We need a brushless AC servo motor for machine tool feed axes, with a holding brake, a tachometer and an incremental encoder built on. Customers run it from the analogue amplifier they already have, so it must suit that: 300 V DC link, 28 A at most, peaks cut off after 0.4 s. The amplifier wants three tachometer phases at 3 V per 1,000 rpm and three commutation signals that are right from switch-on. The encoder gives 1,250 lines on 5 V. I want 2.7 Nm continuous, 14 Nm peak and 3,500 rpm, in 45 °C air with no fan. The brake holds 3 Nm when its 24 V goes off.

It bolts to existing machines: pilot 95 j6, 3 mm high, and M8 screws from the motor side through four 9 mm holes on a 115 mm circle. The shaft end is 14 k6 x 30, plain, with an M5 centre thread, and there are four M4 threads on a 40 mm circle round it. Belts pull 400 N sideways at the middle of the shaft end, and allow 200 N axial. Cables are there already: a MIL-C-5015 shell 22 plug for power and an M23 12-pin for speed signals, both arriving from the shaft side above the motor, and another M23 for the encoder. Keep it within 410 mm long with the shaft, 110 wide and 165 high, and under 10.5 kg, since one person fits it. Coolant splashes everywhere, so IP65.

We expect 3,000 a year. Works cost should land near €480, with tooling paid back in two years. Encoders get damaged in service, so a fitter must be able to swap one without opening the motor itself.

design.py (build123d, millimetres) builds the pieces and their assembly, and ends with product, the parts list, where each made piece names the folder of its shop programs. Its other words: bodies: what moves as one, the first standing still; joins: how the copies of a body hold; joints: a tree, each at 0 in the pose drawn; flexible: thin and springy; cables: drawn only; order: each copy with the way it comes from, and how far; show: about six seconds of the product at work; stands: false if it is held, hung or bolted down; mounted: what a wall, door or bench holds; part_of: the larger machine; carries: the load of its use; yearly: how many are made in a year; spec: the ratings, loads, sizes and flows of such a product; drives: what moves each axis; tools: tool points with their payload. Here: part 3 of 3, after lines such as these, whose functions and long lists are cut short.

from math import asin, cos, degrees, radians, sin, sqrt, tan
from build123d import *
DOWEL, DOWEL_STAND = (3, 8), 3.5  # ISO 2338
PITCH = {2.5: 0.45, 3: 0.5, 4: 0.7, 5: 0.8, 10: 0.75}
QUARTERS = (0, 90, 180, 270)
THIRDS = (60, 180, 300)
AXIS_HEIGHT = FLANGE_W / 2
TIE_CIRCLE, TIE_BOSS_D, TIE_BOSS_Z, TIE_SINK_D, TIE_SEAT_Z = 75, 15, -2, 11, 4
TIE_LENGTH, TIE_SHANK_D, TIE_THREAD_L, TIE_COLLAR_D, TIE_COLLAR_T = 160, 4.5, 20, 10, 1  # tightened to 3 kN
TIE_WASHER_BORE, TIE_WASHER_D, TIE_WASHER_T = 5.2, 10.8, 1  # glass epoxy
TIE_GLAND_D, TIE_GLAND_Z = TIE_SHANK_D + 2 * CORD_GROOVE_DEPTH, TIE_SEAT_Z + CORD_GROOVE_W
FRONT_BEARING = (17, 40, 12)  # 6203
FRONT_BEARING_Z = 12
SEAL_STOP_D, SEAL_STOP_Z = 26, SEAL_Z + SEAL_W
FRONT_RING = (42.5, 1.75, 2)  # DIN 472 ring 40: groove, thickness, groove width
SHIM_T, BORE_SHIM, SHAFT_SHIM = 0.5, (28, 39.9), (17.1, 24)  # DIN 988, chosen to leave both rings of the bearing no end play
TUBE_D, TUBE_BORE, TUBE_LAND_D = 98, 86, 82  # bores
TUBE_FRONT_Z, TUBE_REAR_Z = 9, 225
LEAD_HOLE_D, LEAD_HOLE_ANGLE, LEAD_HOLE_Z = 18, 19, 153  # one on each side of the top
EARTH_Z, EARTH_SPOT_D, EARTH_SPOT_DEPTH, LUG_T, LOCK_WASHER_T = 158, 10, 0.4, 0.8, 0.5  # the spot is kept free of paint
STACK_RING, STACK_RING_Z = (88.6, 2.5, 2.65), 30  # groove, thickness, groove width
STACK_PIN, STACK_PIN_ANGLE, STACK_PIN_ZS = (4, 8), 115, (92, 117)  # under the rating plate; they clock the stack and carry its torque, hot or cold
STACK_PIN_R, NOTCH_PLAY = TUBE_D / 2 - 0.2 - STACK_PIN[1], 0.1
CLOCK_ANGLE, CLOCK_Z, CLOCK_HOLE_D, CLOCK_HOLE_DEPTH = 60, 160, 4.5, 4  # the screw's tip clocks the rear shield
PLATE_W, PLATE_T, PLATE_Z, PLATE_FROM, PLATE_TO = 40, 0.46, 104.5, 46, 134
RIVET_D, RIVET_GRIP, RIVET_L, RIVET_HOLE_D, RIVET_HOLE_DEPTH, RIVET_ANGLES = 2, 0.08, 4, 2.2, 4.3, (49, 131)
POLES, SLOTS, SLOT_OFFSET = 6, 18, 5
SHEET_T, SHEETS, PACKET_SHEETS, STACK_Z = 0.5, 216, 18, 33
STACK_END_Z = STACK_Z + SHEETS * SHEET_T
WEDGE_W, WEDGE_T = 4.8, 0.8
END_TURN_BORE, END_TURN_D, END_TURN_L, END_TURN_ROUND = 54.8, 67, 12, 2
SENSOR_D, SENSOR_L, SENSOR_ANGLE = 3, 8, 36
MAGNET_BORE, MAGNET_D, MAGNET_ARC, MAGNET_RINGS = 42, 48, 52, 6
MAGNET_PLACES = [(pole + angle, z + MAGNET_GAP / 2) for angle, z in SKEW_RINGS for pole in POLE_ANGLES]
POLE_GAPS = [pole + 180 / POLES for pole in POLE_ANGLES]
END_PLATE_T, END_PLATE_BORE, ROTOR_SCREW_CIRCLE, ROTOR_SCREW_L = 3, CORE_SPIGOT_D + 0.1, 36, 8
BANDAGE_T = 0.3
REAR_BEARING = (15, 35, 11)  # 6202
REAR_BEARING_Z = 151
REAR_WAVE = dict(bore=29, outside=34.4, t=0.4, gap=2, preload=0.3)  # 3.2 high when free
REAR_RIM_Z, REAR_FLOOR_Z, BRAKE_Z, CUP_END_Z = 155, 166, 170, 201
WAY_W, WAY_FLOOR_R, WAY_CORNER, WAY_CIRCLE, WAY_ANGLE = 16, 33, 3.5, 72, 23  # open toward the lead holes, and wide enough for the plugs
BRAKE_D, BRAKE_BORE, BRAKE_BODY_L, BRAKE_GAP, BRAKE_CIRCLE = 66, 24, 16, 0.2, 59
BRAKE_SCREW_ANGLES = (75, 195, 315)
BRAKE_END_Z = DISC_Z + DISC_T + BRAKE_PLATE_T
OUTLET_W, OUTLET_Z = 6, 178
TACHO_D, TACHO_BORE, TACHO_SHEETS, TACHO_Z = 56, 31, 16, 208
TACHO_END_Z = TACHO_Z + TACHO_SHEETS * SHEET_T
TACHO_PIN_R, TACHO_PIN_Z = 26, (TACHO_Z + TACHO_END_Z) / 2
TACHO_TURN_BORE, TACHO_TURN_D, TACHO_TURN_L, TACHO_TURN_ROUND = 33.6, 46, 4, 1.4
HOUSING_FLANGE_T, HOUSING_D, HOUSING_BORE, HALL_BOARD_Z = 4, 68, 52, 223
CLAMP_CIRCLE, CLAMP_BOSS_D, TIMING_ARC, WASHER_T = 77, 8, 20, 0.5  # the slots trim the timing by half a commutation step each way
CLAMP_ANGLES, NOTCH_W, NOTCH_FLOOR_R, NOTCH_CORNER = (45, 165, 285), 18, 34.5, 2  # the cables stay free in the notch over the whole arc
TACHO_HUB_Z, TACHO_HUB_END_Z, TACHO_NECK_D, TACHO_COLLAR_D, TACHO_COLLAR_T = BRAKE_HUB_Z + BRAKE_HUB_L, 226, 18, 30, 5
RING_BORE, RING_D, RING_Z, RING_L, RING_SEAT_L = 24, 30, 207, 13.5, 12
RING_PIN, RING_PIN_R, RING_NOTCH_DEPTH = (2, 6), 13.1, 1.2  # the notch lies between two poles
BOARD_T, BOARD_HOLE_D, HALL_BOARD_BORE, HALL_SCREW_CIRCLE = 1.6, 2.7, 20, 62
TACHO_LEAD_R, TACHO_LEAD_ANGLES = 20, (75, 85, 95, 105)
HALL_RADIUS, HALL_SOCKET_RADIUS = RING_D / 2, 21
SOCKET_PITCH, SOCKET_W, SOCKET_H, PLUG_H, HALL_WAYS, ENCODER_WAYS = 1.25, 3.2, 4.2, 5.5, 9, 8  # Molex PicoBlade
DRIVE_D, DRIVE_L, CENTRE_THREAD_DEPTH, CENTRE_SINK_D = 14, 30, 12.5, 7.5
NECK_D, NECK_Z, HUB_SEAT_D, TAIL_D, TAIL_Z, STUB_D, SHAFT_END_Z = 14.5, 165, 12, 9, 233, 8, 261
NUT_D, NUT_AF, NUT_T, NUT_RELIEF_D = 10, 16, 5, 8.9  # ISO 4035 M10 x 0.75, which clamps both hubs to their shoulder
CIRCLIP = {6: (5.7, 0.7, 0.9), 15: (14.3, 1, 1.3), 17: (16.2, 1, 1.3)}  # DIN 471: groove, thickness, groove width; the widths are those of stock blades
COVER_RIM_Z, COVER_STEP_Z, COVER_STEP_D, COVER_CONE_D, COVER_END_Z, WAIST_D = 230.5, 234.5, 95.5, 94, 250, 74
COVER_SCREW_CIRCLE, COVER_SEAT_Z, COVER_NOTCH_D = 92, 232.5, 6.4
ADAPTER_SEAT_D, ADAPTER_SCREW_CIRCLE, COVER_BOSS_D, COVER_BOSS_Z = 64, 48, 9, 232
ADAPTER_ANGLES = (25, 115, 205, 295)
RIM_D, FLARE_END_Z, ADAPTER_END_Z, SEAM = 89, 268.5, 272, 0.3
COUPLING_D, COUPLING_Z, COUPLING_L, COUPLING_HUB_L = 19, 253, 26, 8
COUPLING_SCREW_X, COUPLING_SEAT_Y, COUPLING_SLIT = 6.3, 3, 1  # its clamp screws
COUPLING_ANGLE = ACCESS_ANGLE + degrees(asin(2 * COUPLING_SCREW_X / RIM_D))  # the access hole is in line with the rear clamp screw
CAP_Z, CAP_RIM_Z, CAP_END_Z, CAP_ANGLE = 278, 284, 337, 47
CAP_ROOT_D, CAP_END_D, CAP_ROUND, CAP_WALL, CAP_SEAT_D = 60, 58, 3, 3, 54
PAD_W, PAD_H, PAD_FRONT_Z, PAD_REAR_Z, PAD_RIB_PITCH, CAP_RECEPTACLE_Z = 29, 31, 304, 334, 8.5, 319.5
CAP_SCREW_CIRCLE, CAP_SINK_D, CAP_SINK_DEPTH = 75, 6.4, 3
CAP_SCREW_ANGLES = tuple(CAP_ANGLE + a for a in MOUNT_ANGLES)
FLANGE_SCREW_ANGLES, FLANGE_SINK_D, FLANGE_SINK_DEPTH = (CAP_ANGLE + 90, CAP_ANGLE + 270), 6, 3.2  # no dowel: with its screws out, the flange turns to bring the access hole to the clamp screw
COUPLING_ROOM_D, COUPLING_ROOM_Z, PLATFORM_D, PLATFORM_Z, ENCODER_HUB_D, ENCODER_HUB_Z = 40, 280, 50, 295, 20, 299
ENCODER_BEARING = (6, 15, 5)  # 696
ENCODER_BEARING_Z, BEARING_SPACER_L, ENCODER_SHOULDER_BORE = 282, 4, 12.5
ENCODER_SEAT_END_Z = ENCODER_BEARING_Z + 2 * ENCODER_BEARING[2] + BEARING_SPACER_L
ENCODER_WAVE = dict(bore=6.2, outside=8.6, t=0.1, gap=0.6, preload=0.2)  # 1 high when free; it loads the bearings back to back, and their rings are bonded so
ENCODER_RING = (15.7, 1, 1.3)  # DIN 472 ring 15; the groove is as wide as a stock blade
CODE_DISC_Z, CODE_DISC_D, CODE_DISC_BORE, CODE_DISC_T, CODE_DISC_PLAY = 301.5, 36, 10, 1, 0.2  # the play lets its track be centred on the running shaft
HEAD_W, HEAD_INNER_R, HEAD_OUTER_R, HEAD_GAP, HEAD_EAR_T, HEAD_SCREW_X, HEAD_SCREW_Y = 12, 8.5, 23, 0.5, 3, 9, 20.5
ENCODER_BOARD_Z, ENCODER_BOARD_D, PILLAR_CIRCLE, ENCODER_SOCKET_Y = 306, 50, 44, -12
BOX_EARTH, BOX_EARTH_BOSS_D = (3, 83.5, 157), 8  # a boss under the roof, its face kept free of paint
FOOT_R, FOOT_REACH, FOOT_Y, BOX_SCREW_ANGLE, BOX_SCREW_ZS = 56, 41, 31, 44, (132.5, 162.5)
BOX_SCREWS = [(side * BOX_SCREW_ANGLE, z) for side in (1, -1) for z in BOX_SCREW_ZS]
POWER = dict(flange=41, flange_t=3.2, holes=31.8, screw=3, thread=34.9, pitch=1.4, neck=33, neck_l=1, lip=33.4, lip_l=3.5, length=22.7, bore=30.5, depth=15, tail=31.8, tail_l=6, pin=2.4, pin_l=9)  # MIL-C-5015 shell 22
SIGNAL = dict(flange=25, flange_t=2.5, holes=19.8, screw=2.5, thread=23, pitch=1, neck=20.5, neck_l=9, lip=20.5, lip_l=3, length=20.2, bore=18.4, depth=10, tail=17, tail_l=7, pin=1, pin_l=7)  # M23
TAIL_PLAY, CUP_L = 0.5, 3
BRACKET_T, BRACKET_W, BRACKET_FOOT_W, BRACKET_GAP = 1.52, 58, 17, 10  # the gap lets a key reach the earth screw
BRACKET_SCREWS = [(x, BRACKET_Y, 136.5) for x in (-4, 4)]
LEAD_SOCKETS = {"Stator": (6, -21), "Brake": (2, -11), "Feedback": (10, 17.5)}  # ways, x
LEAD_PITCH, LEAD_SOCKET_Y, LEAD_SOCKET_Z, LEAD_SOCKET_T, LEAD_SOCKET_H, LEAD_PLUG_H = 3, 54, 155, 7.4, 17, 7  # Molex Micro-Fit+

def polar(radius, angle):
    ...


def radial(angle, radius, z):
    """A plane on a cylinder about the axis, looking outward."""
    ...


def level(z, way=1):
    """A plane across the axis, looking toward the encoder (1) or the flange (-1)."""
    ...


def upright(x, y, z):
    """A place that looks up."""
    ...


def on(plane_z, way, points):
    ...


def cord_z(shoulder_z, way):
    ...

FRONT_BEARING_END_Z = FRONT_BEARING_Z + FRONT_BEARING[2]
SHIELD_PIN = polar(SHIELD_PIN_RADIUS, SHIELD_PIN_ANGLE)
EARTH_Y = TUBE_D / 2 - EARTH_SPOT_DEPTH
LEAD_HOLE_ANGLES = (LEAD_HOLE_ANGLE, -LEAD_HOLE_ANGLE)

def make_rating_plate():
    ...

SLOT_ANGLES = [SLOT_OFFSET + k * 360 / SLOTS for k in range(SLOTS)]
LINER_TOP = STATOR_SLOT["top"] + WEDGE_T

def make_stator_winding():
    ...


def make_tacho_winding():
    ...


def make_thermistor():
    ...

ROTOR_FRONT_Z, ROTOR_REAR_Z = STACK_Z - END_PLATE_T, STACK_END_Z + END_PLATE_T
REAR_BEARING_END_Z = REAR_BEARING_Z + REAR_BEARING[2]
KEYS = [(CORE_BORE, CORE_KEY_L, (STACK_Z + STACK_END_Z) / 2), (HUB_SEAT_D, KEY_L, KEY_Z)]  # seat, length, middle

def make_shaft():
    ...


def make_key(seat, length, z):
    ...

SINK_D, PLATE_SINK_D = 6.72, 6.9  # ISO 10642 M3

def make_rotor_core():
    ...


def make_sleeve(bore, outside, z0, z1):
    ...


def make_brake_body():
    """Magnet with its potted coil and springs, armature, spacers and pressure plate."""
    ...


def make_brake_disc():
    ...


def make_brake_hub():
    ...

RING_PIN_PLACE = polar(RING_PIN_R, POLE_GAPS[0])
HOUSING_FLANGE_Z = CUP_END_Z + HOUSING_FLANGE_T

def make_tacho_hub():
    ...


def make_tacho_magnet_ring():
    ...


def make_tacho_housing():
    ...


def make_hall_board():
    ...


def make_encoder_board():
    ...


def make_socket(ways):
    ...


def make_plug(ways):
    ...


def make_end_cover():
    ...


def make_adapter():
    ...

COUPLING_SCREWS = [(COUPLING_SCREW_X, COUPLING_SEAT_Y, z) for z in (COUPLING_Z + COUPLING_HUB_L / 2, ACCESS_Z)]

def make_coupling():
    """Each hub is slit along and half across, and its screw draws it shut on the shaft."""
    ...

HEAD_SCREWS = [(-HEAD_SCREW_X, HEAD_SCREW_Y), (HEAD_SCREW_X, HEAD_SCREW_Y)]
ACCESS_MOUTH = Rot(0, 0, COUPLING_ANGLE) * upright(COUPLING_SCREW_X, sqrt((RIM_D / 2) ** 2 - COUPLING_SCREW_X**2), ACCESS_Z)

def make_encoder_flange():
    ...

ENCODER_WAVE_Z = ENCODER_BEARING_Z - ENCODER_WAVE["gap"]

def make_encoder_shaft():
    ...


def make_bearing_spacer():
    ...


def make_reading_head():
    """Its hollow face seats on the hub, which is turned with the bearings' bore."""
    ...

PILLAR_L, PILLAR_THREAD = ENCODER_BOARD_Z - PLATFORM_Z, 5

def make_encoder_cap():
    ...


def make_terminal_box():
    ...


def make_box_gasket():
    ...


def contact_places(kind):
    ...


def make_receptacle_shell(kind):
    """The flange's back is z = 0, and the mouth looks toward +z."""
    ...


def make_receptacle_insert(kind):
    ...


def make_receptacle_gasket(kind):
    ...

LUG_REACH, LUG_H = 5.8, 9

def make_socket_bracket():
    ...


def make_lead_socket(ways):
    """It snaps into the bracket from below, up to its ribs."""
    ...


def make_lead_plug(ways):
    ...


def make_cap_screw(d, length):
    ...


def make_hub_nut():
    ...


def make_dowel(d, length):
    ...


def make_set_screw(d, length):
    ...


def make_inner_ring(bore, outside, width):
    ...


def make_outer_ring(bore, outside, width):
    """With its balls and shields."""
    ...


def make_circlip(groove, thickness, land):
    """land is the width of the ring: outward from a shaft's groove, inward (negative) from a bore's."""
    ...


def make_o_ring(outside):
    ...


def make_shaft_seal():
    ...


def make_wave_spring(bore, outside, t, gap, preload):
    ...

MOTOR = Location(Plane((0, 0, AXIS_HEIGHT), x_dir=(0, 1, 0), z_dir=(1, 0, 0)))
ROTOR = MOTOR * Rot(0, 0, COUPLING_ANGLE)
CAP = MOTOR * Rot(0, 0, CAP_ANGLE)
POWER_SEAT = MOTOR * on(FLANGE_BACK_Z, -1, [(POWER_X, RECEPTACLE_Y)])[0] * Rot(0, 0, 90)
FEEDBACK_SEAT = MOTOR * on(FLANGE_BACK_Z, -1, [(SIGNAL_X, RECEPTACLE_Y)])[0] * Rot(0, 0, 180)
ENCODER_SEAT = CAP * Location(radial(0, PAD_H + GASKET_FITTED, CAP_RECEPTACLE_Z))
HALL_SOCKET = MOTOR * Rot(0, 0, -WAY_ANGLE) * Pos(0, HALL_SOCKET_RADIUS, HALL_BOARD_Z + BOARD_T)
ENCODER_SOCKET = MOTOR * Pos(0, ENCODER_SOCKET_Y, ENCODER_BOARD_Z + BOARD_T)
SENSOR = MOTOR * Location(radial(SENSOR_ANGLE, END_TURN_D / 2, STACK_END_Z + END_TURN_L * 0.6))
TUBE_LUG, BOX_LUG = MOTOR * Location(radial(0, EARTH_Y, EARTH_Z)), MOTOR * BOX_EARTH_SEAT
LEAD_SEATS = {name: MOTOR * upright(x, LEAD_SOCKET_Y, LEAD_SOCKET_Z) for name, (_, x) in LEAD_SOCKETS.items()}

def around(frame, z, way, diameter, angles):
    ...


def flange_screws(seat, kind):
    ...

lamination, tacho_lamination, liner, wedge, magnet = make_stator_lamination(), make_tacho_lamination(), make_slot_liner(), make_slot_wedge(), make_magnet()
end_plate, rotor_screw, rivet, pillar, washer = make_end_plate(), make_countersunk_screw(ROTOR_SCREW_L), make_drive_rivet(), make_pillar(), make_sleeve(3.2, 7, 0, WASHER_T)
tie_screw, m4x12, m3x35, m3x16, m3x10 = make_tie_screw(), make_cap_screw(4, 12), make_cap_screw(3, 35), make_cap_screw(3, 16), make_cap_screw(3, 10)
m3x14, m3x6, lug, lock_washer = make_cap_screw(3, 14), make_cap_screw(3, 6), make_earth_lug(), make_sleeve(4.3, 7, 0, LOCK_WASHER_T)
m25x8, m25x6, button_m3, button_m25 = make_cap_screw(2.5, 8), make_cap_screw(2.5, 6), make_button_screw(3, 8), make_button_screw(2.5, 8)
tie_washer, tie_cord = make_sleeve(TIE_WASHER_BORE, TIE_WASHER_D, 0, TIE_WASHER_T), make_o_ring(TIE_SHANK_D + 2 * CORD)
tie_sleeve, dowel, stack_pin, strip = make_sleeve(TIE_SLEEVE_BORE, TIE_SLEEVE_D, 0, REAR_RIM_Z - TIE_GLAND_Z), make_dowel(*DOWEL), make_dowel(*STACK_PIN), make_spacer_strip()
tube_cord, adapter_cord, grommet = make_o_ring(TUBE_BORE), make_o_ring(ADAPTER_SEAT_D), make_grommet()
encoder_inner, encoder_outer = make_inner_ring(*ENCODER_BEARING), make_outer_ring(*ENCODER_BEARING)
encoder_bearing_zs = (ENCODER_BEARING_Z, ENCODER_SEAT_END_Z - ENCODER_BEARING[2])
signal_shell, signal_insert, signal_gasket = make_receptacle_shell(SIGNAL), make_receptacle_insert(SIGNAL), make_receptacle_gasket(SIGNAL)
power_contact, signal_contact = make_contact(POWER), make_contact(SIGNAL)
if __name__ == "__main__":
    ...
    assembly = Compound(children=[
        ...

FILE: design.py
        MOTOR * Pos(*SHIELD_PIN, TUBE_FRONT_Z - DOWEL_STAND) * dowel,  # Shield pin-1
        *[place * tie_sleeve for place in around(MOTOR, TIE_GLAND_Z, 1, TIE_CIRCLE, QUARTERS)],  # Tie sleeve
        *[place * tie_cord for place in around(MOTOR, (TIE_SEAT_Z + TIE_GLAND_Z) / 2, 1, TIE_CIRCLE, QUARTERS)],  # Tie O-ring
        *[place * tie_washer for place in around(MOTOR, TIE_SEAT_Z, -1, TIE_CIRCLE, QUARTERS)],  # Insulating washer
        *[place * tie_screw for place in around(MOTOR, TIE_SEAT_Z - TIE_WASHER_T, -1, TIE_CIRCLE, QUARTERS)],  # Tie screw
        MOTOR * Location(radial(CLOCK_ANGLE, TUBE_D / 2 - 1, CLOCK_Z)) * make_set_screw(4, 8),  # Clocking screw-1
        *[MOTOR * Pos(0, 0, cord_z(z, way)) * tube_cord for z, way in ((TUBE_FRONT_Z, 1), (TUBE_REAR_Z, -1))],  # Tube O-ring
        MOTOR * make_rating_plate(),  # Rating plate-1
        *[MOTOR * Location(radial(a, TUBE_D / 2 + PLATE_T, PLATE_Z)) * rivet for a in RIVET_ANGLES],  # Drive rivet
        *[MOTOR * Pos(0, 0, STACK_Z + k * SHEET_T) * lamination for k in range(SHEETS)],  # Stator lamination
        *[MOTOR * Rot(0, 0, a) * liner for a in SLOT_ANGLES],  # Slot liner
        *[MOTOR * Rot(0, 0, a) * Pos(0, LINER_TOP - WEDGE_T / 2) * wedge for a in SLOT_ANGLES],  # Slot wedge
        MOTOR * make_stator_winding(),  # Stator winding-1
        MOTOR * Pos(0, 0, STACK_RING_Z) * make_circlip(*STACK_RING[:2], -3.4),  # Stack retaining ring-1
        *[MOTOR * Location(radial(STACK_PIN_ANGLE, STACK_PIN_R, z)) * stack_pin for z in STACK_PIN_ZS],  # Stack pin
        SENSOR * make_thermistor(),  # Thermistor-1
        ROTOR * make_shaft(),  # Shaft-1
        ROTOR * make_rotor_core(),  # Rotor core-1
        ROTOR * make_key(*KEYS[0]),  # Core key-1
        *[ROTOR * Rot(0, 0, angle) * strip for angle in POLE_GAPS],  # Spacer strip
        *[ROTOR * Rot(0, 0, angle) * Pos(0, 0, z) * magnet for angle, z in MAGNET_PLACES],  # Magnet
        ROTOR * Pos(0, 0, STACK_Z) * Rot(0, 180, 0) * end_plate,  # End plate-1
        ROTOR * Pos(0, 0, STACK_END_Z) * end_plate,  # End plate-2
        *[place * rotor_screw for z, way in ((ROTOR_FRONT_Z, -1), (ROTOR_REAR_Z, 1)) for place in around(ROTOR, z - way * (PLATE_SINK_D - SINK_D) / 2, way, ROTOR_SCREW_CIRCLE, THIRDS)],  # Rotor screw
        ROTOR * make_sleeve(MAGNET_D, MAGNET_D + 2 * BANDAGE_T, ROTOR_FRONT_Z, ROTOR_REAR_Z),  # Bandage-1
        MOTOR * Pos(0, 0, FRONT_BEARING_Z) * make_inner_ring(*FRONT_BEARING),  # Front bearing inner ring-1
        MOTOR * Pos(0, 0, FRONT_BEARING_Z) * make_outer_ring(*FRONT_BEARING),  # Front bearing outer ring-1
        MOTOR * Pos(0, 0, FRONT_BEARING_END_Z) * make_sleeve(*BORE_SHIM, 0, SHIM_T),  # Bore shim-1
        MOTOR * Pos(0, 0, FRONT_BEARING_END_Z + SHIM_T) * make_circlip(*FRONT_RING[:2], -3.9),  # Front retaining ring-1
        ROTOR * Pos(0, 0, FRONT_BEARING_Z - SHIM_T) * make_sleeve(*SHAFT_SHIM, 0, SHIM_T),  # Shaft shim-1
        ROTOR * Pos(0, 0, FRONT_BEARING_Z - SHIM_T - CIRCLIP[17][1]) * make_circlip(*CIRCLIP[17][:2], 2.3),  # Front circlip-1
        MOTOR * Location(level(SEAL_STOP_Z, -1)) * make_shaft_seal(),  # Shaft seal-1
        MOTOR * Pos(0, 0, REAR_BEARING_Z) * make_inner_ring(*REAR_BEARING),  # Rear bearing inner ring-1
        MOTOR * Pos(0, 0, REAR_BEARING_Z) * make_outer_ring(*REAR_BEARING),  # Rear bearing outer ring-1
        ROTOR * Pos(0, 0, REAR_BEARING_END_Z) * make_circlip(*CIRCLIP[15][:2], 2.2),  # Rear circlip-1
        MOTOR * Pos(0, 0, REAR_BEARING_END_Z) * make_wave_spring(**REAR_WAVE),  # Wave spring-1
        ROTOR * make_key(*KEYS[1]),  # Key-1
        MOTOR * make_brake_body(),  # Brake body-1
        ROTOR * make_brake_disc(),  # Brake disc-1
        ROTOR * make_brake_hub(),  # Brake hub-1
        *[place * m3x35 for place in around(MOTOR, BRAKE_END_Z, 1, BRAKE_CIRCLE, BRAKE_SCREW_ANGLES)],  # Brake screw
        ROTOR * make_tacho_hub(),  # Tacho hub-1
        ROTOR * Pos(*RING_PIN_PLACE, RING_Z - TACHO_COLLAR_T) * make_dowel(*RING_PIN),  # Ring pin-1
        ROTOR * make_tacho_magnet_ring(),  # Tacho magnet ring-1
        ROTOR * Pos(0, 0, TACHO_HUB_END_Z) * make_hub_nut(),  # Hub nut-1
        MOTOR * make_tacho_housing(),  # Tacho housing-1
        MOTOR * Location(radial(STACK_PIN_ANGLE, TACHO_PIN_R, TACHO_PIN_Z)) * dowel,  # Tacho pin-1
        *[MOTOR * Pos(0, 0, TACHO_Z + k * SHEET_T) * tacho_lamination for k in range(TACHO_SHEETS)],  # Tacho lamination
        MOTOR * make_tacho_winding(),  # Tacho winding-1

        *[place * washer for place in around(MOTOR, HOUSING_FLANGE_Z, 1, CLAMP_CIRCLE, CLAMP_ANGLES)],  # Timing washer
        *[place * m3x10 for place in around(MOTOR, HOUSING_FLANGE_Z + WASHER_T, 1, CLAMP_CIRCLE, CLAMP_ANGLES)],  # Timing screw
        MOTOR * Pos(0, 0, HALL_BOARD_Z) * make_hall_board(),  # Hall board-1
        *[place * m25x6 for place in around(MOTOR, HALL_BOARD_Z + BOARD_T, 1, HALL_SCREW_CIRCLE, THIRDS)],  # Hall board screw
        HALL_SOCKET * make_socket(HALL_WAYS),  # Hall socket-1
        HALL_SOCKET * make_plug(HALL_WAYS),  # Hall plug-1
        MOTOR * make_end_cover(),  # End cover-1
        *[place * m3x14 for place in around(MOTOR, COVER_SEAT_Z, 1, COVER_SCREW_CIRCLE, THIRDS)],  # Cover screw
        MOTOR * make_adapter(),  # Adapter-1
        *[place * m4x12 for place in around(MOTOR, COVER_END_Z, 1, ADAPTER_SCREW_CIRCLE, ADAPTER_ANGLES)],  # Adapter screw
        *[MOTOR * Pos(0, 0, cord_z(z, -1)) * adapter_cord for z in (COVER_END_Z, ADAPTER_END_Z)],  # Adapter O-ring
        ROTOR * make_coupling(),  # Coupling-1
        *[ROTOR * upright(*seat) * m25x8 for seat in COUPLING_SCREWS],  # Coupling screw
        MOTOR * make_encoder_flange(),  # Encoder flange-1
        *[place * m3x10 for place in around(MOTOR, CAP_Z - FLANGE_SINK_DEPTH, 1, CAP_SCREW_CIRCLE, FLANGE_SCREW_ANGLES)],  # Flange screw
        MOTOR * ACCESS_MOUTH * Pos(0, 0, -1) * make_set_screw(4, 4),  # Access plug-1
        *[MOTOR * Pos(0, 0, z) * encoder_inner for z in encoder_bearing_zs],  # Encoder bearing inner ring
        *[MOTOR * Pos(0, 0, z) * encoder_outer for z in encoder_bearing_zs],  # Encoder bearing outer ring
        MOTOR * Pos(0, 0, ENCODER_BEARING_Z + ENCODER_BEARING[2]) * make_bearing_spacer(),  # Bearing spacer-1
        MOTOR * Pos(0, 0, ENCODER_SEAT_END_Z) * make_circlip(*ENCODER_RING[:2], -1.8),  # Encoder retaining ring-1
        ROTOR * make_encoder_shaft(),  # Encoder shaft-1
        ROTOR * Pos(0, 0, ENCODER_WAVE_Z) * make_wave_spring(**ENCODER_WAVE),  # Encoder wave spring-1
        ROTOR * Pos(0, 0, ENCODER_WAVE_Z - CIRCLIP[6][1]) * make_circlip(*CIRCLIP[6][:2], 1.3),  # Encoder circlip-1
        ROTOR * make_sleeve(CODE_DISC_BORE, CODE_DISC_D, CODE_DISC_Z, CODE_DISC_Z + CODE_DISC_T),  # Code disc-1
        MOTOR * make_reading_head(),  # Reading head-1
        *[MOTOR * place * m25x8 for place in on(PLATFORM_Z + HEAD_EAR_T, 1, HEAD_SCREWS)],  # Head screw
        *[place * pillar for place in around(MOTOR, PLATFORM_Z, 1, PILLAR_CIRCLE, THIRDS)],  # Pillar
        MOTOR * Pos(0, 0, ENCODER_BOARD_Z) * make_encoder_board(),  # Encoder board-1
        *[place * m25x6 for place in around(MOTOR, ENCODER_BOARD_Z + BOARD_T, 1, PILLAR_CIRCLE, THIRDS)],  # Encoder board screw
        ENCODER_SOCKET * make_socket(ENCODER_WAYS),  # Encoder socket-1
        ENCODER_SOCKET * make_plug(ENCODER_WAYS),  # Encoder plug-1
        MOTOR * Pos(0, 0, cord_z(CAP_Z, 1)) * make_o_ring(CAP_SEAT_D),  # Cap O-ring-1
        CAP * make_encoder_cap(),  # Encoder cap-1
        *[place * m3x16 for place in around(MOTOR, CAP_RIM_Z - CAP_SINK_DEPTH, 1, CAP_SCREW_CIRCLE, CAP_SCREW_ANGLES)],  # Cap screw
        *[MOTOR * Rot(0, 0, angle) * grommet for angle in LEAD_HOLE_ANGLES],  # Grommet
        MOTOR * make_socket_bracket(),  # Socket bracket-1
        *[MOTOR * upright(*place) * Pos(0, 0, BRACKET_T) * m3x6 for place in BRACKET_SCREWS],  # Bracket screw
        LEAD_SEATS["Stator"] * make_lead_socket(LEAD_SOCKETS["Stator"][0]),  # Stator socket-1
        LEAD_SEATS["Stator"] * make_lead_plug(LEAD_SOCKETS["Stator"][0]),  # Stator plug-1
        LEAD_SEATS["Brake"] * make_lead_socket(LEAD_SOCKETS["Brake"][0]),  # Brake socket-1
        LEAD_SEATS["Brake"] * make_lead_plug(LEAD_SOCKETS["Brake"][0]),  # Brake plug-1
        LEAD_SEATS["Feedback"] * make_lead_socket(LEAD_SOCKETS["Feedback"][0]),  # Feedback socket-1
        LEAD_SEATS["Feedback"] * make_lead_plug(LEAD_SOCKETS["Feedback"][0]),  # Feedback plug-1
        MOTOR * make_box_gasket(),  # Box gasket-1
        MOTOR * make_terminal_box(),  # Terminal box-1
        *[MOTOR * Location(radial(a, FOOT_R, z)) * m4x12 for a, z in BOX_SCREWS],  # Box screw
        *[seat * lug for seat in (TUBE_LUG, BOX_LUG)],  # Earth lug
        *[seat * Pos(0, 0, LUG_T) * lock_washer for seat in (TUBE_LUG, BOX_LUG)],  # Lock washer
        TUBE_LUG * Pos(0, 0, LUG_T + LOCK_WASHER_T) * make_cap_screw(4, 6),  # Tube earth screw-1
        BOX_LUG * Pos(0, 0, LUG_T + LOCK_WASHER_T) * make_cap_screw(4, 8),  # Box earth screw-1
        POWER_SEAT * make_receptacle_gasket(POWER),  # Power gasket-1
        POWER_SEAT * make_receptacle_shell(POWER),  # Power receptacle-1
        POWER_SEAT * make_receptacle_insert(POWER),  # Power insert-1
        *[POWER_SEAT * Pos(x, y) * power_contact for x, y in contact_places(POWER)],  # Power contact
        *[place * button_m3 for place in flange_screws(POWER_SEAT, POWER)],  # Power receptacle screw
        *[seat * signal_gasket for seat in (FEEDBACK_SEAT, ENCODER_SEAT)],  # Signal gasket
        *[seat * signal_shell for seat in (FEEDBACK_SEAT, ENCODER_SEAT)],  # Signal receptacle
        *[seat * signal_insert for seat in (FEEDBACK_SEAT, ENCODER_SEAT)],  # Signal insert
        *[seat * Pos(x, y) * signal_contact for seat in (FEEDBACK_SEAT, ENCODER_SEAT) for x, y in contact_places(SIGNAL)],  # Signal contact
        *[place * button_m25 for seat in (FEEDBACK_SEAT, ENCODER_SEAT) for place in flange_screws(seat, SIGNAL)],  # Signal receptacle screw
    ])


# ---------------------------------------------------------------- Product

PAINT = "#2a2a33 paint"
AFT, FORE, UP, DOWN = [1, 0, 0], [-1, 0, 0], [0, 0, 1], [0, 0, -1]


def copies(name, count, first=1):
    return [f"{name}-{k}" for k in range(first, first + count)]


def made(folder, material, finish):
    return {"folder": folder, "material": material, "finish": finish}


def bought(name, material, finish, grams, **more):
    return {"bought": name, "material": material, "finish": finish, "grams": grams, **more}


def screw(name, finish="blackened steel"):
    return {"bought": name, "finish": finish}


def circlip(name, grams):
    return bought(name, "spring steel", "blackened steel", grams, flexible=True)


def thread(d, start, end, male=False):
    return {"male": male, "d": d, "pitch": PITCH[d], "from": list(start), "to": list(end)}


def outward(angle):
    x, y = polar(1, angle)
    return [0, x, y]


def put(names, way, travel):
    return {"put": [names] if isinstance(names, str) else names, "from": way, "travel": travel}


def first(name):
    return {"put": [name]}


def wound(name):
    return {"put": [name], "in_place": "wound"}


def point(frame, at, way):
    """A cable's point and heading."""
    return ["housing", list((frame * Pos(at)).position), list(Vector(way).normalized().transform(Plane(frame).reverse_transform, is_direction=True))]


def at_angle(radius, angle, z, out=0, along=0, round_=0):
    return point(MOTOR * Rot(0, 0, angle), (0, radius, z), (-round_, out, along))


def contact(seat, kind, k):
    return point(seat, (*contact_places(kind)[k], -kind["tail_l"] - CUP_L), (0, 0, 1))


def cable(d, finish, *through):
    return {"d": d, "finish": finish, "through": list(through)}


def lead_pin(name, column, row):
    """(x, z) of a contact of a socket under the box, counted from its middle."""
    return LEAD_SOCKETS[name][1] + column * LEAD_PITCH, LEAD_SOCKET_Z + row * LEAD_PITCH / 2


def to_socket(pin):
    return point(MOTOR, (pin[0], LEAD_SOCKET_Y, pin[1]), (0, 1, 0))


def from_plug(pin):
    return pin[0], LEAD_SOCKET_Y + LEAD_SOCKET_H + LEAD_PLUG_H, pin[1]


def pigtail(d, finish, start, loop, k, seat=POWER_SEAT, kind=POWER):
    """Up from a plug or lug, down behind the receptacles and up again to a contact: slack to hold the box 60 above its seat."""
    (top, fall_x, bottom), end, bend = loop, contact(seat, kind, k), 3.2 * d
    (x, _, z), cup = start, (MOTOR.inverse() * Pos(end[1])).position
    lane = cup.Z + bend
    corners = [Vector(p) for p in (start, (x, top, z), (fall_x, top, lane), (fall_x, bottom, lane), (cup.X, bottom, lane), (cup.X, cup.Y, lane))]
    through = [point(MOTOR, start, (0, 1, 0))]
    for leg, (a, b) in enumerate(zip(corners, corners[1:])):
        way, straight = (b - a).normalized(), (b - a).length - 2 * bend
        if leg and straight > 1:
            through.append(point(MOTOR, a + way * bend, way))
        through.append(point(MOTOR, b - way * bend, way))
    return cable(d, finish, *through, end)


def phase_lead(column, loop, k):
    pin, angle = lead_pin("Stator", column, 1), LEAD_HOLE_ANGLE + 3.5 - 3.5 * column
    return [
        cable(2.2, "black plastic", at_angle(END_TURN_D / 2, angle, STACK_END_Z + END_TURN_L - 2.5, out=1, along=0.3), to_socket(pin)),
        pigtail(2.2, "black plastic", from_plug(pin), loop, k),
    ]


def brake_lead(row, finish, loop, k):
    pin, frame = lead_pin("Brake", 0, row), MOTOR * Rot(0, 0, WAY_ANGLE) * Pos(row, 0)
    way = [point(frame, (0, WAY_CIRCLE / 2, z), (0, 0, -1)) for z in (OUTLET_Z, pin[1] + 6)]
    return [
        cable(1.4, finish, *way, point(MOTOR, (pin[0] - 1.5, TUBE_BORE / 2 - 2, pin[1]), (0.1, 1, 0)), to_socket(pin)),
        pigtail(1.4, finish, from_plug(pin), loop, k),
    ]


def thermistor_lead(column, loop, k):
    pin = lead_pin("Stator", column, -1)
    start = point(SENSOR, (-0.6 - 1.2 * column, SENSOR_L / 2, SENSOR_D / 4), (0, 1, 0.8))
    return [
        cable(1, "blue plastic", start, at_angle(TUBE_BORE / 2, LEAD_HOLE_ANGLE + 1 - 3 * column, pin[1] - 3, out=1, along=0.3), to_socket(pin)),
        pigtail(1, "blue plastic", from_plug(pin), loop, k),
    ]


def earth_leads(loop, k):
    """From the lugs on the tube and in the box to the power receptacle."""
    x, y, z = BOX_EARTH
    return [
        pigtail(2.2, "#9acd32 plastic", (0, EARTH_Y + LUG_H, EARTH_Z - LUG_REACH), loop, k),
        cable(2.2, "#9acd32 plastic", point(BOX_LUG, (-LUG_REACH, 0, LUG_H), (0, 0, 1)), point(MOTOR, (x - LUG_REACH - 1, y - LUG_H - 8, z - 8), (-0.3, 0, -1)), contact(POWER_SEAT, POWER, k)),
    ]


def encoder_cable():
    """One slack turn under the cap's roof lets the cap be lifted clear of the plug."""
    turn = [(-2, -17, 5, (1, -0.4, 0.4)), (17, 0, 9, (0, 1, 0)), (0, 16, 10, (-1, 0, 0)), (-17, 0, 10, (0, -1, 0)), (-7, -11, 9, (1, 0, -0.2)), (3, -1, 4, (0.1, 1, -0.3))]
    return cable(
        2.6, "grey plastic", point(ENCODER_SOCKET, (0, 0, PLUG_H), (0, 0, 1)),
        *(point(CAP, (x, y, CAP_RECEPTACLE_Z + rise), way) for x, y, rise, way in turn), contact(ENCODER_SEAT, SIGNAL, 9),
    )


def tacho_lead(angle):
    return cable(0.6, "red plastic", at_angle(TACHO_LEAD_R, angle, TACHO_END_Z + TACHO_TURN_L, along=1), at_angle(TACHO_LEAD_R, angle, HALL_BOARD_Z, along=1))


def feedback_cable(side, finish, loop, k):
    """From the Hall board over its edge, past the brake and through the rear shield to its socket; and from the plug to the small receptacle."""
    frame, plug_top, way_r = MOTOR * Rot(0, 0, -WAY_ANGLE) * Pos(1.2 * side, 0), HALL_BOARD_Z + BOARD_T + PLUG_H, WAY_CIRCLE / 2
    bend, pin = (way_r + 0.5 - HALL_SOCKET_RADIUS) / 2, lead_pin("Feedback", side / 2, 0)
    inside = cable(
        2, finish, point(frame, (0, HALL_SOCKET_RADIUS, plug_top), (0, 0, 1)), point(frame, (0, HALL_SOCKET_RADIUS + bend, plug_top + bend - 0.5), (0, 1, 0)),
        point(frame, (0, way_r + 0.5, plug_top - 0.5), (0, 0, -1)), point(frame, (0, way_r + 0.5, CUP_END_Z), (0, 0, -1)), point(frame, (0, way_r, BRAKE_Z), (0, 0, -1)),
        point(frame, (0, way_r, pin[1] + 8), (0, 0, -1)), point(MOTOR, (pin[0] - 1.5, TUBE_BORE / 2 - 1.5, pin[1]), (0.15, 1, 0)), to_socket(pin),
    )
    return [inside, pigtail(2, finish, from_plug(pin), loop, k, FEEDBACK_SEAT, SIGNAL)]


BRAKE = "spring-applied holding brake 3 Nm 24 V 11 W, 66 x 27, with toothed hub"
POWER_UNIT = "flange receptacle MIL-C-5015 22-23P, 8 contacts 23 A 500 V"
SIGNAL_UNIT = "flange receptacle M23, 12 contacts 7.5 A"
HALL_UNIT, ENCODER_UNIT = (f"connector Molex PicoBlade {ways}-way, 1 A, 105 C" for ways in (HALL_WAYS, ENCODER_WAYS))
LEAD_UNITS = {name: f"wire-to-wire connector Molex Micro-Fit+ {ways}-way, panel mount, 13 A 600 V" for name, (ways, _) in LEAD_SOCKETS.items()}
STRIPS = copies("Spacer strip", POLES)
LAMINATIONS, TACHO_LAMINATIONS = copies("Stator lamination", SHEETS), copies("Tacho lamination", TACHO_SHEETS)
PACKETS = {f"packet {k + 1}": LAMINATIONS[k * PACKET_SHEETS:(k + 1) * PACKET_SHEETS] for k in range(SHEETS // PACKET_SHEETS)}
LINERS, WEDGES, MAGNETS = copies("Slot liner", SLOTS), copies("Slot wedge", SLOTS), copies("Magnet", POLES * MAGNET_RINGS)
POWER_PARTS = ["Power receptacle-1", "Power insert-1", *copies("Power contact", 8)]
SIGNAL_PARTS = [[f"Signal receptacle-{n + 1}", f"Signal insert-{n + 1}", *copies("Signal contact", 12, 12 * n + 1)] for n in range(2)]
LOCKED_SCREWS = {
    "Rotor core-1": copies("Rotor screw", 6), "Coupling-1": copies("Coupling screw", 2), "Rear shield-1": [*copies("Brake screw", 3), *copies("Tie screw", 4)], "Shaft-1": ["Hub nut-1"],
    "Tube-1": ["Clocking screw-1", *copies("Box screw", 4)], "Encoder flange-1": ["Access plug-1"],
    "Terminal box-1": [*copies("Power receptacle screw", 4), *copies("Signal receptacle screw", 4)], "Encoder cap-1": copies("Signal receptacle screw", 4, 5),
}

product = {
    "name": "AC servo motor MAC 063D with brake, tachometer and encoder",
    "yearly": 3000,
    "pieces": {
        "Tube": made("tube", "aluminium 6061-T6", PAINT),
        "Front shield": made("front_shield", "aluminium A380", "aluminium"),
        "Rear shield": made("rear_shield", "aluminium A380", "aluminium"),
        "End cover": made("end_cover", "aluminium A380", PAINT),
        "Adapter": made("adapter", "aluminium 6061-T6", PAINT),
        "Encoder flange": made("encoder_flange", "aluminium 6061-T6", PAINT),
        "Encoder cap": made("encoder_cap", "aluminium A380", PAINT),
        "Terminal box": made("terminal_box", "aluminium A380", PAINT),
        "Tie screw": {**made("tie_screw", "bolt steel 23MnB4", "zinc steel"), "threads": [thread(5, (0, 0, -TIE_LENGTH), (0, 0, TIE_THREAD_L - TIE_LENGTH), True)]},
        "Box gasket": made("box_gasket", "rubber NBR", "black rubber"),
        "Rating plate": made("rating_plate", "aluminium 5052-H32", "aluminium"),
        "Socket bracket": made("socket_bracket", "galvanised steel DX51D", "zinc steel"),
        "Stator lamination": made("stator_lamination", "electrical steel M400-50A", "steel"),
        "Slot liner": {**made("slot_liner", "PET", "#e8e2c8 plastic"), "flexible": True},  # film, whose flaps are bent aside for the wire
        "Slot wedge": made("slot_wedge", "phenolic laminate", "#7a4a22 plastic"),
        "Shaft": {**made("shaft", "steel C45", "steel"), "threads": [thread(NUT_D, (0, 0, TAIL_Z), (0, 0, TACHO_HUB_END_Z), True)]},
        "Rotor core": made("rotor_core", "free-cutting steel 11SMnPb30", "steel"),
        "End plate": made("end_plate", "aluminium 6061-T6", "aluminium"),
        "Spacer strip": made("spacer_strip", "PPS-GF40", "#5b4a35 plastic"),
        "Tacho hub": made("tacho_hub", "free-cutting steel 11SMnPb30", "steel"),
        "Tacho housing": made("tacho_housing", "aluminium 6061-T6", "aluminium"),
        "Tacho lamination": made("tacho_lamination", "electrical steel M400-50A", "#3d6a9a paint"),
        "Hall board": made("hall_board", "FR4", "green"),
        "Encoder shaft": made("encoder_shaft", "stainless steel 303", "stainless steel"),
        "Bearing spacer": made("bearing_spacer", "aluminium 6061-T6", "aluminium"),
        "Encoder board": made("encoder_board", "FR4", "green"),
        "Stator winding": bought("enamelled copper wire 0.8 class F, motor winding 3 x 84 turns in star, 300 V 5.1 A", "copper", "copper", 400),
        "Tacho winding": bought("enamelled copper wire 0.15, tachometer winding 3 x 252 turns in star", "copper", "copper", 13),
        "Bandage": bought("glass-fibre banding tape with epoxy, 0.3 thick", "glass fibre", "#c9cdb4 plastic", 10),
        "Thermistor": bought("winding thermistor NTC 5k", "epoxy", "blue plastic", 0.3),
        "Magnet": bought("magnet segment SmCo5 grade 20, Br 0.9 T, 48 x 42 x 17.8, 52 degrees", "samarium cobalt", "#8d8f94 steel", 9.1),
        "Tacho magnet ring": bought("ring magnet bonded SmCo 30 x 24 x 13.5, 6 poles, with index notch, 0.6 T, -0.035 % per K", "samarium cobalt", "dark grey", 23),
        "Front bearing inner ring": {"bought": "BEARING 6203"},
        "Front bearing outer ring": {"bought": "BEARING 6203"},
        "Rear bearing inner ring": {"bought": "BEARING 6202"},
        "Rear bearing outer ring": {"bought": "BEARING 6202"},
        "Encoder bearing inner ring": {"bought": "BEARING 696"},
        "Encoder bearing outer ring": {"bought": "BEARING 696"},
        "Front retaining ring": circlip("retaining ring DIN 472 40 x 1.75", 5),
        "Stack retaining ring": circlip("retaining ring for a bore of 86, 2.5 thick", 16),
        "Encoder retaining ring": circlip("retaining ring DIN 472 15 x 1", 0.5),
        "Front circlip": circlip("circlip DIN 471 17 x 1", 0.8),
        "Rear circlip": circlip("circlip DIN 471 15 x 1", 0.7),
        "Encoder circlip": circlip("circlip DIN 471 6 x 0.7", 0.1),
        "Wave spring": circlip("wave spring washer 34.4 x 29 x 0.4 for bearing 6202", 0.9),
        "Encoder wave spring": circlip("wave spring washer 8.6 x 6.2 x 0.1 for bearing 696, 10 N", 0.02),
        "Bore shim": bought("shim ring DIN 988 28 x 40 x 0.5", "steel", "steel", 2.5),
        "Shaft shim": bought("shim ring DIN 988 17 x 24 x 0.5", "steel", "steel", 0.9),
        "Shaft seal": bought("rotary shaft seal 17 x 28 x 5 NBR", "rubber NBR", "black rubber", 3),
        "Insulating washer": bought("insulating washer M5, glass epoxy G11, 5.2 x 10.8 x 1", "FR4", "#b9b98a plastic", 0.1),
        "Tie sleeve": bought("insulating tube, spiral-wound polyester and aramid 5.1 x 5.4, class F, 4 kV", "PET", "#e8e2c8 plastic", 0.5),
        "Tie O-ring": {"bought": "ORING 4.5x1.5"},
        "Tube O-ring": {"bought": "ORING 83x1.5"},
        "Adapter O-ring": {"bought": "ORING 61x1.5"},
        "Cap O-ring": {"bought": "ORING 51x1.5"},
        "Key": bought("parallel key DIN 6885 A 4 x 4 x 25", "steel C45", "steel", 3),
        "Core key": bought("key steel DIN 6880 4 x 4, 100 long, round ends", "steel C45", "steel", 12),
        "Stack pin": {"bought": "ISO2338 4x8"},
        "Shield pin": {"bought": "ISO2338 3x8"},
        "Tacho pin": {"bought": "ISO2338 3x8"},
        "Ring pin": {"bought": "ISO2338 2x6"},
        "Brake body": bought(BRAKE, "steel", "zinc steel", 480),
        "Brake disc": bought(BRAKE, "friction lining", "#4a4038 plastic", 20),
        "Brake hub": bought(BRAKE, "steel", "blackened steel", 22),
        "Coupling": bought("bellows coupling with clamp hubs 19 x 26, bores 8 and 6", "stainless steel 304", "stainless steel", 16,
                           threads=[thread(2.5, (x, -COUPLING_SLIT / 2, z), (x, -sqrt((COUPLING_D / 2) ** 2 - x**2), z)) for x, _, z in COUPLING_SCREWS]),
        "Code disc": bought("glass code disc 36 x 10 x 1, 1250 lines with index", "glass", "clear", 2.4),
        "Reading head": bought("optical encoder reading head, 3 channels, 5 V 60 mA", "PBT-GF30", "black plastic", 3),
        "Pillar": bought("hexagon spacer M2.5 x 11, male and female", "brass C360", "brass", 1.2,
                         threads=[thread(2.5, (0, 0, 0), (0, 0, -PILLAR_THREAD), True), thread(2.5, (0, 0, PILLAR_L), (0, 0, PILLAR_L - PILLAR_THREAD - 1))]),
        "Hall socket": bought(HALL_UNIT, "PA6", "white plastic", 0.3),
        "Hall plug": bought(HALL_UNIT, "PA6", "white plastic", 0.2),
        "Encoder socket": bought(ENCODER_UNIT, "PA6", "white plastic", 0.3),
        "Encoder plug": bought(ENCODER_UNIT, "PA6", "white plastic", 0.2),
        **{f"{name} {half}": bought(unit, "PA6 V0", "black plastic", 0.3 * LEAD_SOCKETS[name][0]) for name, unit in LEAD_UNITS.items() for half in ("socket", "plug")},
        "Grommet": bought("cable grommet for an 18 hole, 16 inside, silicone", "silicone", "black rubber", 0.7),
        "Earth lug": bought("ring terminal M4 1.5 mm2, angled 90 degrees", "copper", "tin", 1),
        "Lock washer": bought("serrated safety washer M4, 7 x 4.3 x 0.5", "spring steel", "zinc steel", 0.1),
        "Power receptacle": bought(POWER_UNIT, "aluminium", "nickel", 32),
        "Power insert": bought(POWER_UNIT, "PBT-GF30 V0", "#3a2a26 plastic", 10),
        "Power contact": bought(POWER_UNIT, "brass", "silver", 1),
        "Power gasket": bought("flange gasket for shell 22, NBR 1 mm", "rubber NBR", "black rubber", 1.3),
        "Signal receptacle": bought(SIGNAL_UNIT, "brass", "nickel", 28),
        "Signal insert": bought(SIGNAL_UNIT, "PBT-GF30 V0", "#5a4a36 plastic", 4),
        "Signal contact": bought(SIGNAL_UNIT, "brass", "gold", 0.2),
        "Signal gasket": bought("flange gasket for M23, NBR 1 mm", "rubber NBR", "black rubber", 0.4),
        "Drive rivet": bought("grooved drive rivet ISO 8746 2 x 4", "steel", "zinc steel", 0.2),
        "Clocking screw": screw("ISO4026 M4x8"),
        "Access plug": screw("ISO4026 M4x4"),
        "Coupling screw": screw("ISO4762 M2.5x8"),
        "Hub nut": screw("ISO4035 M10x0.75", "zinc steel"),
        "Flange screw": screw("ISO4762 M3x10"),
        "Bracket screw": screw("ISO4762 M3x6", "zinc steel"),
        "Rotor screw": screw("ISO10642 M3x8"),
        "Brake screw": screw("ISO4762 M3x35"),
        "Timing screw": screw("ISO4762 M3x10"),
        "Timing washer": screw("ISO7089 M3", "zinc steel"),
        "Hall board screw": screw("ISO4762 M2.5x6"),
        "Cover screw": screw("ISO4762 M3x14"),
        "Adapter screw": screw("ISO4762 M4x12"),
        "Head screw": screw("ISO4762 M2.5x8"),
        "Encoder board screw": screw("ISO4762 M2.5x6"),
        "Cap screw": screw("ISO4762 M3x16"),
        "Box screw": screw("ISO4762 M4x12"),
        "Tube earth screw": screw("ISO4762 M4x6", "zinc steel"),
        "Box earth screw": screw("ISO4762 M4x8", "zinc steel"),
        "Power receptacle screw": screw("ISO7380 M3x8"),
        "Signal receptacle screw": screw("ISO7380 M2.5x8"),
    },
    "bodies": {
        "housing": ["Tube-1"],
        "rotor": [
            "Shaft-1", "Rotor core-1", "Core key-1", *STRIPS, *MAGNETS, *copies("End plate", 2), *copies("Rotor screw", 6), "Bandage-1",
            "Front bearing inner ring-1", "Shaft shim-1", "Front circlip-1", "Rear bearing inner ring-1", "Rear circlip-1", "Key-1", "Brake disc-1", "Brake hub-1",
            "Tacho hub-1", "Ring pin-1", "Tacho magnet ring-1", "Hub nut-1", "Coupling-1", *copies("Coupling screw", 2),
            "Encoder shaft-1", *copies("Encoder bearing inner ring", 2), "Encoder wave spring-1", "Encoder circlip-1", "Code disc-1",
        ],
    },
    "joins": [
        *[[a, b, "weld"] for a, b in zip(LAMINATIONS, LAMINATIONS[1:])],  # four TIG beads along the stack
        *[[name, "Tube-1", "press"] for name in (LAMINATIONS[0], LAMINATIONS[-1])],  # the whole stack is shrunk in at 150 C, wet with a retaining compound for 200 C; only its ends are listed
        *[[name, "Stator winding-1", "glue"] for name in (*LINERS, "Thermistor-1")],  # impregnating varnish
        *[[wedge, liner, "glue"] for wedge, liner in zip(WEDGES, LINERS)],
        *[[name, LAMINATIONS[0], "glue"] for name in LINERS],
        *[[name, "Rotor core-1", "glue"] for name in (*STRIPS, *MAGNETS)],  # magnetised in place; the finished rotor is balanced by drilling into the ends of its core
        *[["Bandage-1", name, "glue"] for name in copies("End plate", 2)],
        ["Rotor core-1", "Shaft-1", "press"],  # pressed cold against the shaft's collar, before it has its magnets
        ["Front bearing inner ring-1", "Shaft-1", "press"],
        ["Rear bearing inner ring-1", "Shaft-1", "press"],
        ["Shaft seal-1", "Front shield-1", "press"],
        *[[name, "Tube-1", "press"] for name in (*copies("Stack pin", 2), "Shield pin-1")],
        ["Ring pin-1", "Tacho hub-1", "press"],
        ["Tacho pin-1", "Tacho housing-1", "press"],
        *[[a, b, "weld"] for a, b in zip(TACHO_LAMINATIONS, TACHO_LAMINATIONS[1:])],  # three beads; the pack is then powder-coated and wound
        *[[name, "Tacho housing-1", "glue"] for name in TACHO_LAMINATIONS],
        ["Tacho winding-1", TACHO_LAMINATIONS[0], "glue"],
        ["Tacho magnet ring-1", "Tacho hub-1", "glue"],
        ["Code disc-1", "Encoder shaft-1", "glue"],
        *[[name, "Encoder shaft-1", "glue"] for name in copies("Encoder bearing inner ring", 2)],
        *[[name, "Encoder flange-1", "glue"] for name in copies("Encoder bearing outer ring", 2)],
        *[["Coupling-1", name, "clamp"] for name in ("Shaft-1", "Encoder shaft-1")],
        *[[f"{name} socket-1", "Socket bracket-1", "snap"] for name in LEAD_SOCKETS],
        ["Hall socket-1", "Hall board-1", "solder"],
        ["Encoder socket-1", "Encoder board-1", "solder"],
        ["Reading head-1", "Encoder board-1", "solder"],
        *[[name, "Tube-1", "press"] for name in (*copies("Drive rivet", 2), *copies("Grommet", 2))],
        *[[name, part, "glue"] for part, names in LOCKED_SCREWS.items() for name in names],
    ],
    "joints": [{"name": "shaft", "type": "hinge", "on": "housing", "moves": "rotor", "at": [0, 0, AXIS_HEIGHT], "axis": AFT}],
    "drives": [{"joint": "shaft", "by": ["Stator winding-1", "Magnet-1"], "rated": 2.7, "peak": 14, "speed": 21000, "brake": True}],
    "tools": [{"on": "Shaft-1", "at": [-DRIVE_L / 2, 0, AXIS_HEIGHT], "payload_kg": 40}],
    "carries": [{"on": ["Shaft-1"], "newtons": 400}],
    # Supplies, all from the amplifier in the cabinet, which also holds the stop circuit; with power off the brake closes.
    # Power receptacle: phases U, V, W from the 300 V link (5.1 A, 28 A peak, 1.5 mm2); earth; brake 24 V 0.45 A; thermistor.
    # Feedback receptacle: three tachometer phases and their star; three Hall signals, with 15 V 60 mA for the Hall board.
    # Encoder receptacle: 5 V 150 mA for reading head and line driver; A, B and index, each with its inverse.
    # Under the box, phases and thermistor pass through the stator plug, the brake through its own, and tachometer and Hall board through the feedback plug.
    # The amplifier holds the peak to 0.4 s, which contacts of 13 A bear better than the winding's 0.5 mm2.
    "cables": [
        *phase_lead(-1, (91, 28, 58), 3), *phase_lead(0, (86, -27, 60), 7), *phase_lead(1, (88, -29, 49), 5), *earth_leads((86, 28, 54), 4),
        *brake_lead(-1, "red plastic", (86, 5, 61), 0), *brake_lead(1, "blue plastic", (84, 0, 66), 2), *thermistor_lead(-1, (90, -27, 63), 1), *thermistor_lead(0, (81, -8, 52), 6),
        *[tacho_lead(a) for a in TACHO_LEAD_ANGLES],
        *feedback_cable(-1, "grey plastic", (85, 5, 63), 11), *feedback_cable(1, "white plastic", (88, 3, 60), 0), encoder_cable(),
    ],
    "order": [
        *[{"group": name, "steps": [first(sheets[0]), *[put(sheet, AFT, 2) for sheet in sheets[1:]]]} for name, sheets in PACKETS.items()],
        {"group": "stator", "steps": [
            first("@packet 1"), *[put(f"@{name}", AFT, 2) for name in list(PACKETS)[1:]],
            put(LINERS, AFT, 120), wound("Stator winding-1"), put(WEDGES, AFT, 130), put("Thermistor-1", outward(SENSOR_ANGLE), 15),
        ]},
        {"group": "front", "steps": [
            first("Front shield-1"), put(["Front bearing inner ring-1", "Front bearing outer ring-1"], AFT, 25),
            put("Bore shim-1", AFT, 10), put("Front retaining ring-1", AFT, 10), put("Tube O-ring-1", AFT, 25),
        ]},
        {"group": "rotor", "steps": [
            first("Shaft-1"), put("Core key-1", outward(COUPLING_ANGLE), 15), put("Rotor core-1", FORE, 180),
            put("End plate-2", AFT, 125), put(copies("Rotor screw", 3, 4), AFT, 125),
            *[put(name, outward(COUPLING_ANGLE + angle), 15) for name, angle in zip(STRIPS, POLE_GAPS)],
            *[put(name, outward(COUPLING_ANGLE + angle), 15) for name, (angle, _) in zip(MAGNETS, MAGNET_PLACES)],
            put("End plate-1", FORE, 65), put(copies("Rotor screw", 3), FORE, 70), wound("Bandage-1"),
            put(["Rear bearing inner ring-1", "Rear bearing outer ring-1"], AFT, 115), put("Rear circlip-1", AFT, 105),
            put("Key-1", outward(COUPLING_ANGLE), 25), put("@front", FORE, 65), put("Shaft shim-1", FORE, 45), put("Front circlip-1", FORE, 45), put("Shaft seal-1", FORE, 45),
        ]},
        {"group": "rear", "steps": [first("Rear shield-1"), put("Wave spring-1", FORE, 20)]},
        *[{"group": f"tie {k}", "steps": [first(f"Tie screw-{k}"), put(f"Insulating washer-{k}", AFT, 165), put(f"Tie O-ring-{k}", AFT, 165)]} for k in range(1, 5)],
        {"group": "tacho rotor", "steps": [first("Tacho hub-1"), put("Ring pin-1", FORE, 15), put("Tacho magnet ring-1", AFT, 25)]},
        {"group": "tacho pack", "steps": [first(TACHO_LAMINATIONS[0]), *[put(name, AFT, 2) for name in TACHO_LAMINATIONS[1:]], wound("Tacho winding-1")]},
        {"group": "tacho stator", "steps": [
            first("Tacho housing-1"), put("Tacho pin-1", outward(STACK_PIN_ANGLE), 20), put("@tacho pack", AFT, 25),
            put("Hall board-1", AFT, 10), put("Hall socket-1", AFT, 10), put(copies("Hall board screw", 3), AFT, 15),
        ]},
        {"group": "cover", "steps": [first("End cover-1"), put("Tube O-ring-2", FORE, 10)]},
        {"group": "adapter", "steps": [first("Adapter-1"), put("Adapter O-ring-1", FORE, 10)]},
        {"group": "coupling", "steps": [first("Coupling-1"), put(copies("Coupling screw", 2), outward(COUPLING_ANGLE), 20)]},

        {"group": "encoder", "steps": [
            first("Encoder flange-1"), put("Adapter O-ring-2", FORE, 15), put("Cap O-ring-1", AFT, 25),
            put(["Encoder bearing inner ring-1", "Encoder bearing outer ring-1"], AFT, 25), put("Bearing spacer-1", AFT, 20),
            put(["Encoder bearing inner ring-2", "Encoder bearing outer ring-2"], AFT, 15), put("Encoder retaining ring-1", AFT, 10),
            put("Encoder shaft-1", AFT, 35), put("Encoder wave spring-1", FORE, 25), put("Encoder circlip-1", FORE, 25), put("Code disc-1", AFT, 10),
            put("Reading head-1", UP, 40), put(copies("Head screw", 2), AFT, 20), put(copies("Pillar", 3), AFT, 20),
            put("Encoder board-1", AFT, 10), put("Encoder socket-1", AFT, 10), put(copies("Encoder board screw", 3), AFT, 15),
        ]},
        {"group": "cap", "steps": [
            first("Encoder cap-1"), put("Signal gasket-2", outward(CAP_ANGLE), 20), put(SIGNAL_PARTS[1], outward(CAP_ANGLE), 30),
            put(copies("Signal receptacle screw", 4, 5), outward(CAP_ANGLE), 30),
        ]},
        {"group": "box", "steps": [
            first("Terminal box-1"), put("Power gasket-1", FORE, 10), put("Signal gasket-1", FORE, 10), put(POWER_PARTS, FORE, 20), put(SIGNAL_PARTS[0], FORE, 40),
            put([*copies("Power receptacle screw", 4), *copies("Signal receptacle screw", 4)], FORE, 35),
            put("Earth lug-2", DOWN, 60), put("Lock washer-2", DOWN, 60), put("Box earth screw-1", DOWN, 65),
        ]},
        {"group": "sockets", "steps": [first("Socket bracket-1"), put([f"{name} socket-1" for name in LEAD_SOCKETS], DOWN, 30)]},
        first("Tube-1"), put(copies("Stack pin", 2), outward(STACK_PIN_ANGLE), 15), put("Shield pin-1", FORE, 10),
        put("@stator", FORE, 150), put("Stack retaining ring-1", FORE, 30), *[put(f"Grommet-{k + 1}", outward(a), 15) for k, a in enumerate(LEAD_HOLE_ANGLES)],
        put("@rotor", FORE, 260), put("@rear", AFT, 115),
        put("Clocking screw-1", outward(CLOCK_ANGLE), 15), put(copies("Tie sleeve", 4), FORE, 165), *[put(f"@tie {k}", FORE, 170) for k in range(1, 5)],
        put(["Brake body-1", "Brake disc-1", "Brake hub-1"], AFT, 95), put(copies("Brake screw", 3), AFT, 100),
        put("@tacho rotor", AFT, 70), put("Hub nut-1", AFT, 45), put("@tacho stator", AFT, 65),
        put(copies("Timing washer", 3), AFT, 30), put(copies("Timing screw", 3), AFT, 40), put("Hall plug-1", AFT, 15),
        put("@cover", AFT, 45), put(copies("Cover screw", 3), AFT, 35),
        put("@coupling", AFT, 15),  # clamped with its screws toward the access hole; the closed brake keeps it there
        put("@adapter", AFT, 40), put(copies("Adapter screw", 4), AFT, 45),
        put("@encoder", AFT, 25), put(copies("Flange screw", 2), AFT, 45), put("Access plug-1", outward(COUPLING_ANGLE), 10),
        put("Encoder plug-1", AFT, 15), put("@cap", AFT, 45), put(copies("Cap screw", 4), AFT, 75),
        put("Box gasket-1", UP, 30), put("@sockets", UP, 30), put(copies("Bracket screw", 2), UP, 30),
        put("Earth lug-1", UP, 30), put("Lock washer-1", UP, 30), put("Tube earth screw-1", UP, 35),
        put([f"{name} plug-1" for name in LEAD_SOCKETS], UP, 15), put("@box", UP, 60),
        *[put(f"Box screw-{k + 1}", outward(a), 25) for k, (a, _) in enumerate(BOX_SCREWS)],
        put("Rating plate-1", outward(90), 20), *[put(f"Drive rivet-{k + 1}", outward(a), 10) for k, a in enumerate(RIVET_ANGLES)],
    ],
    "show": [{"move": {"shaft": 90}, "seconds": 1}, {"move": {"shaft": -180}, "seconds": 1.5}, {"move": {"shaft": 1440}, "seconds": 3.5, "steady": True}],
    "stands": False,
    "mounted": ["Front shield-1"],
    "part_of": "machine tool feed axis",
    "spec": {"grams": 9300, "size": [367, 99, 145.5], "ip": 65, "mates": [["Front shield-1", "PCD 115"]]},
}
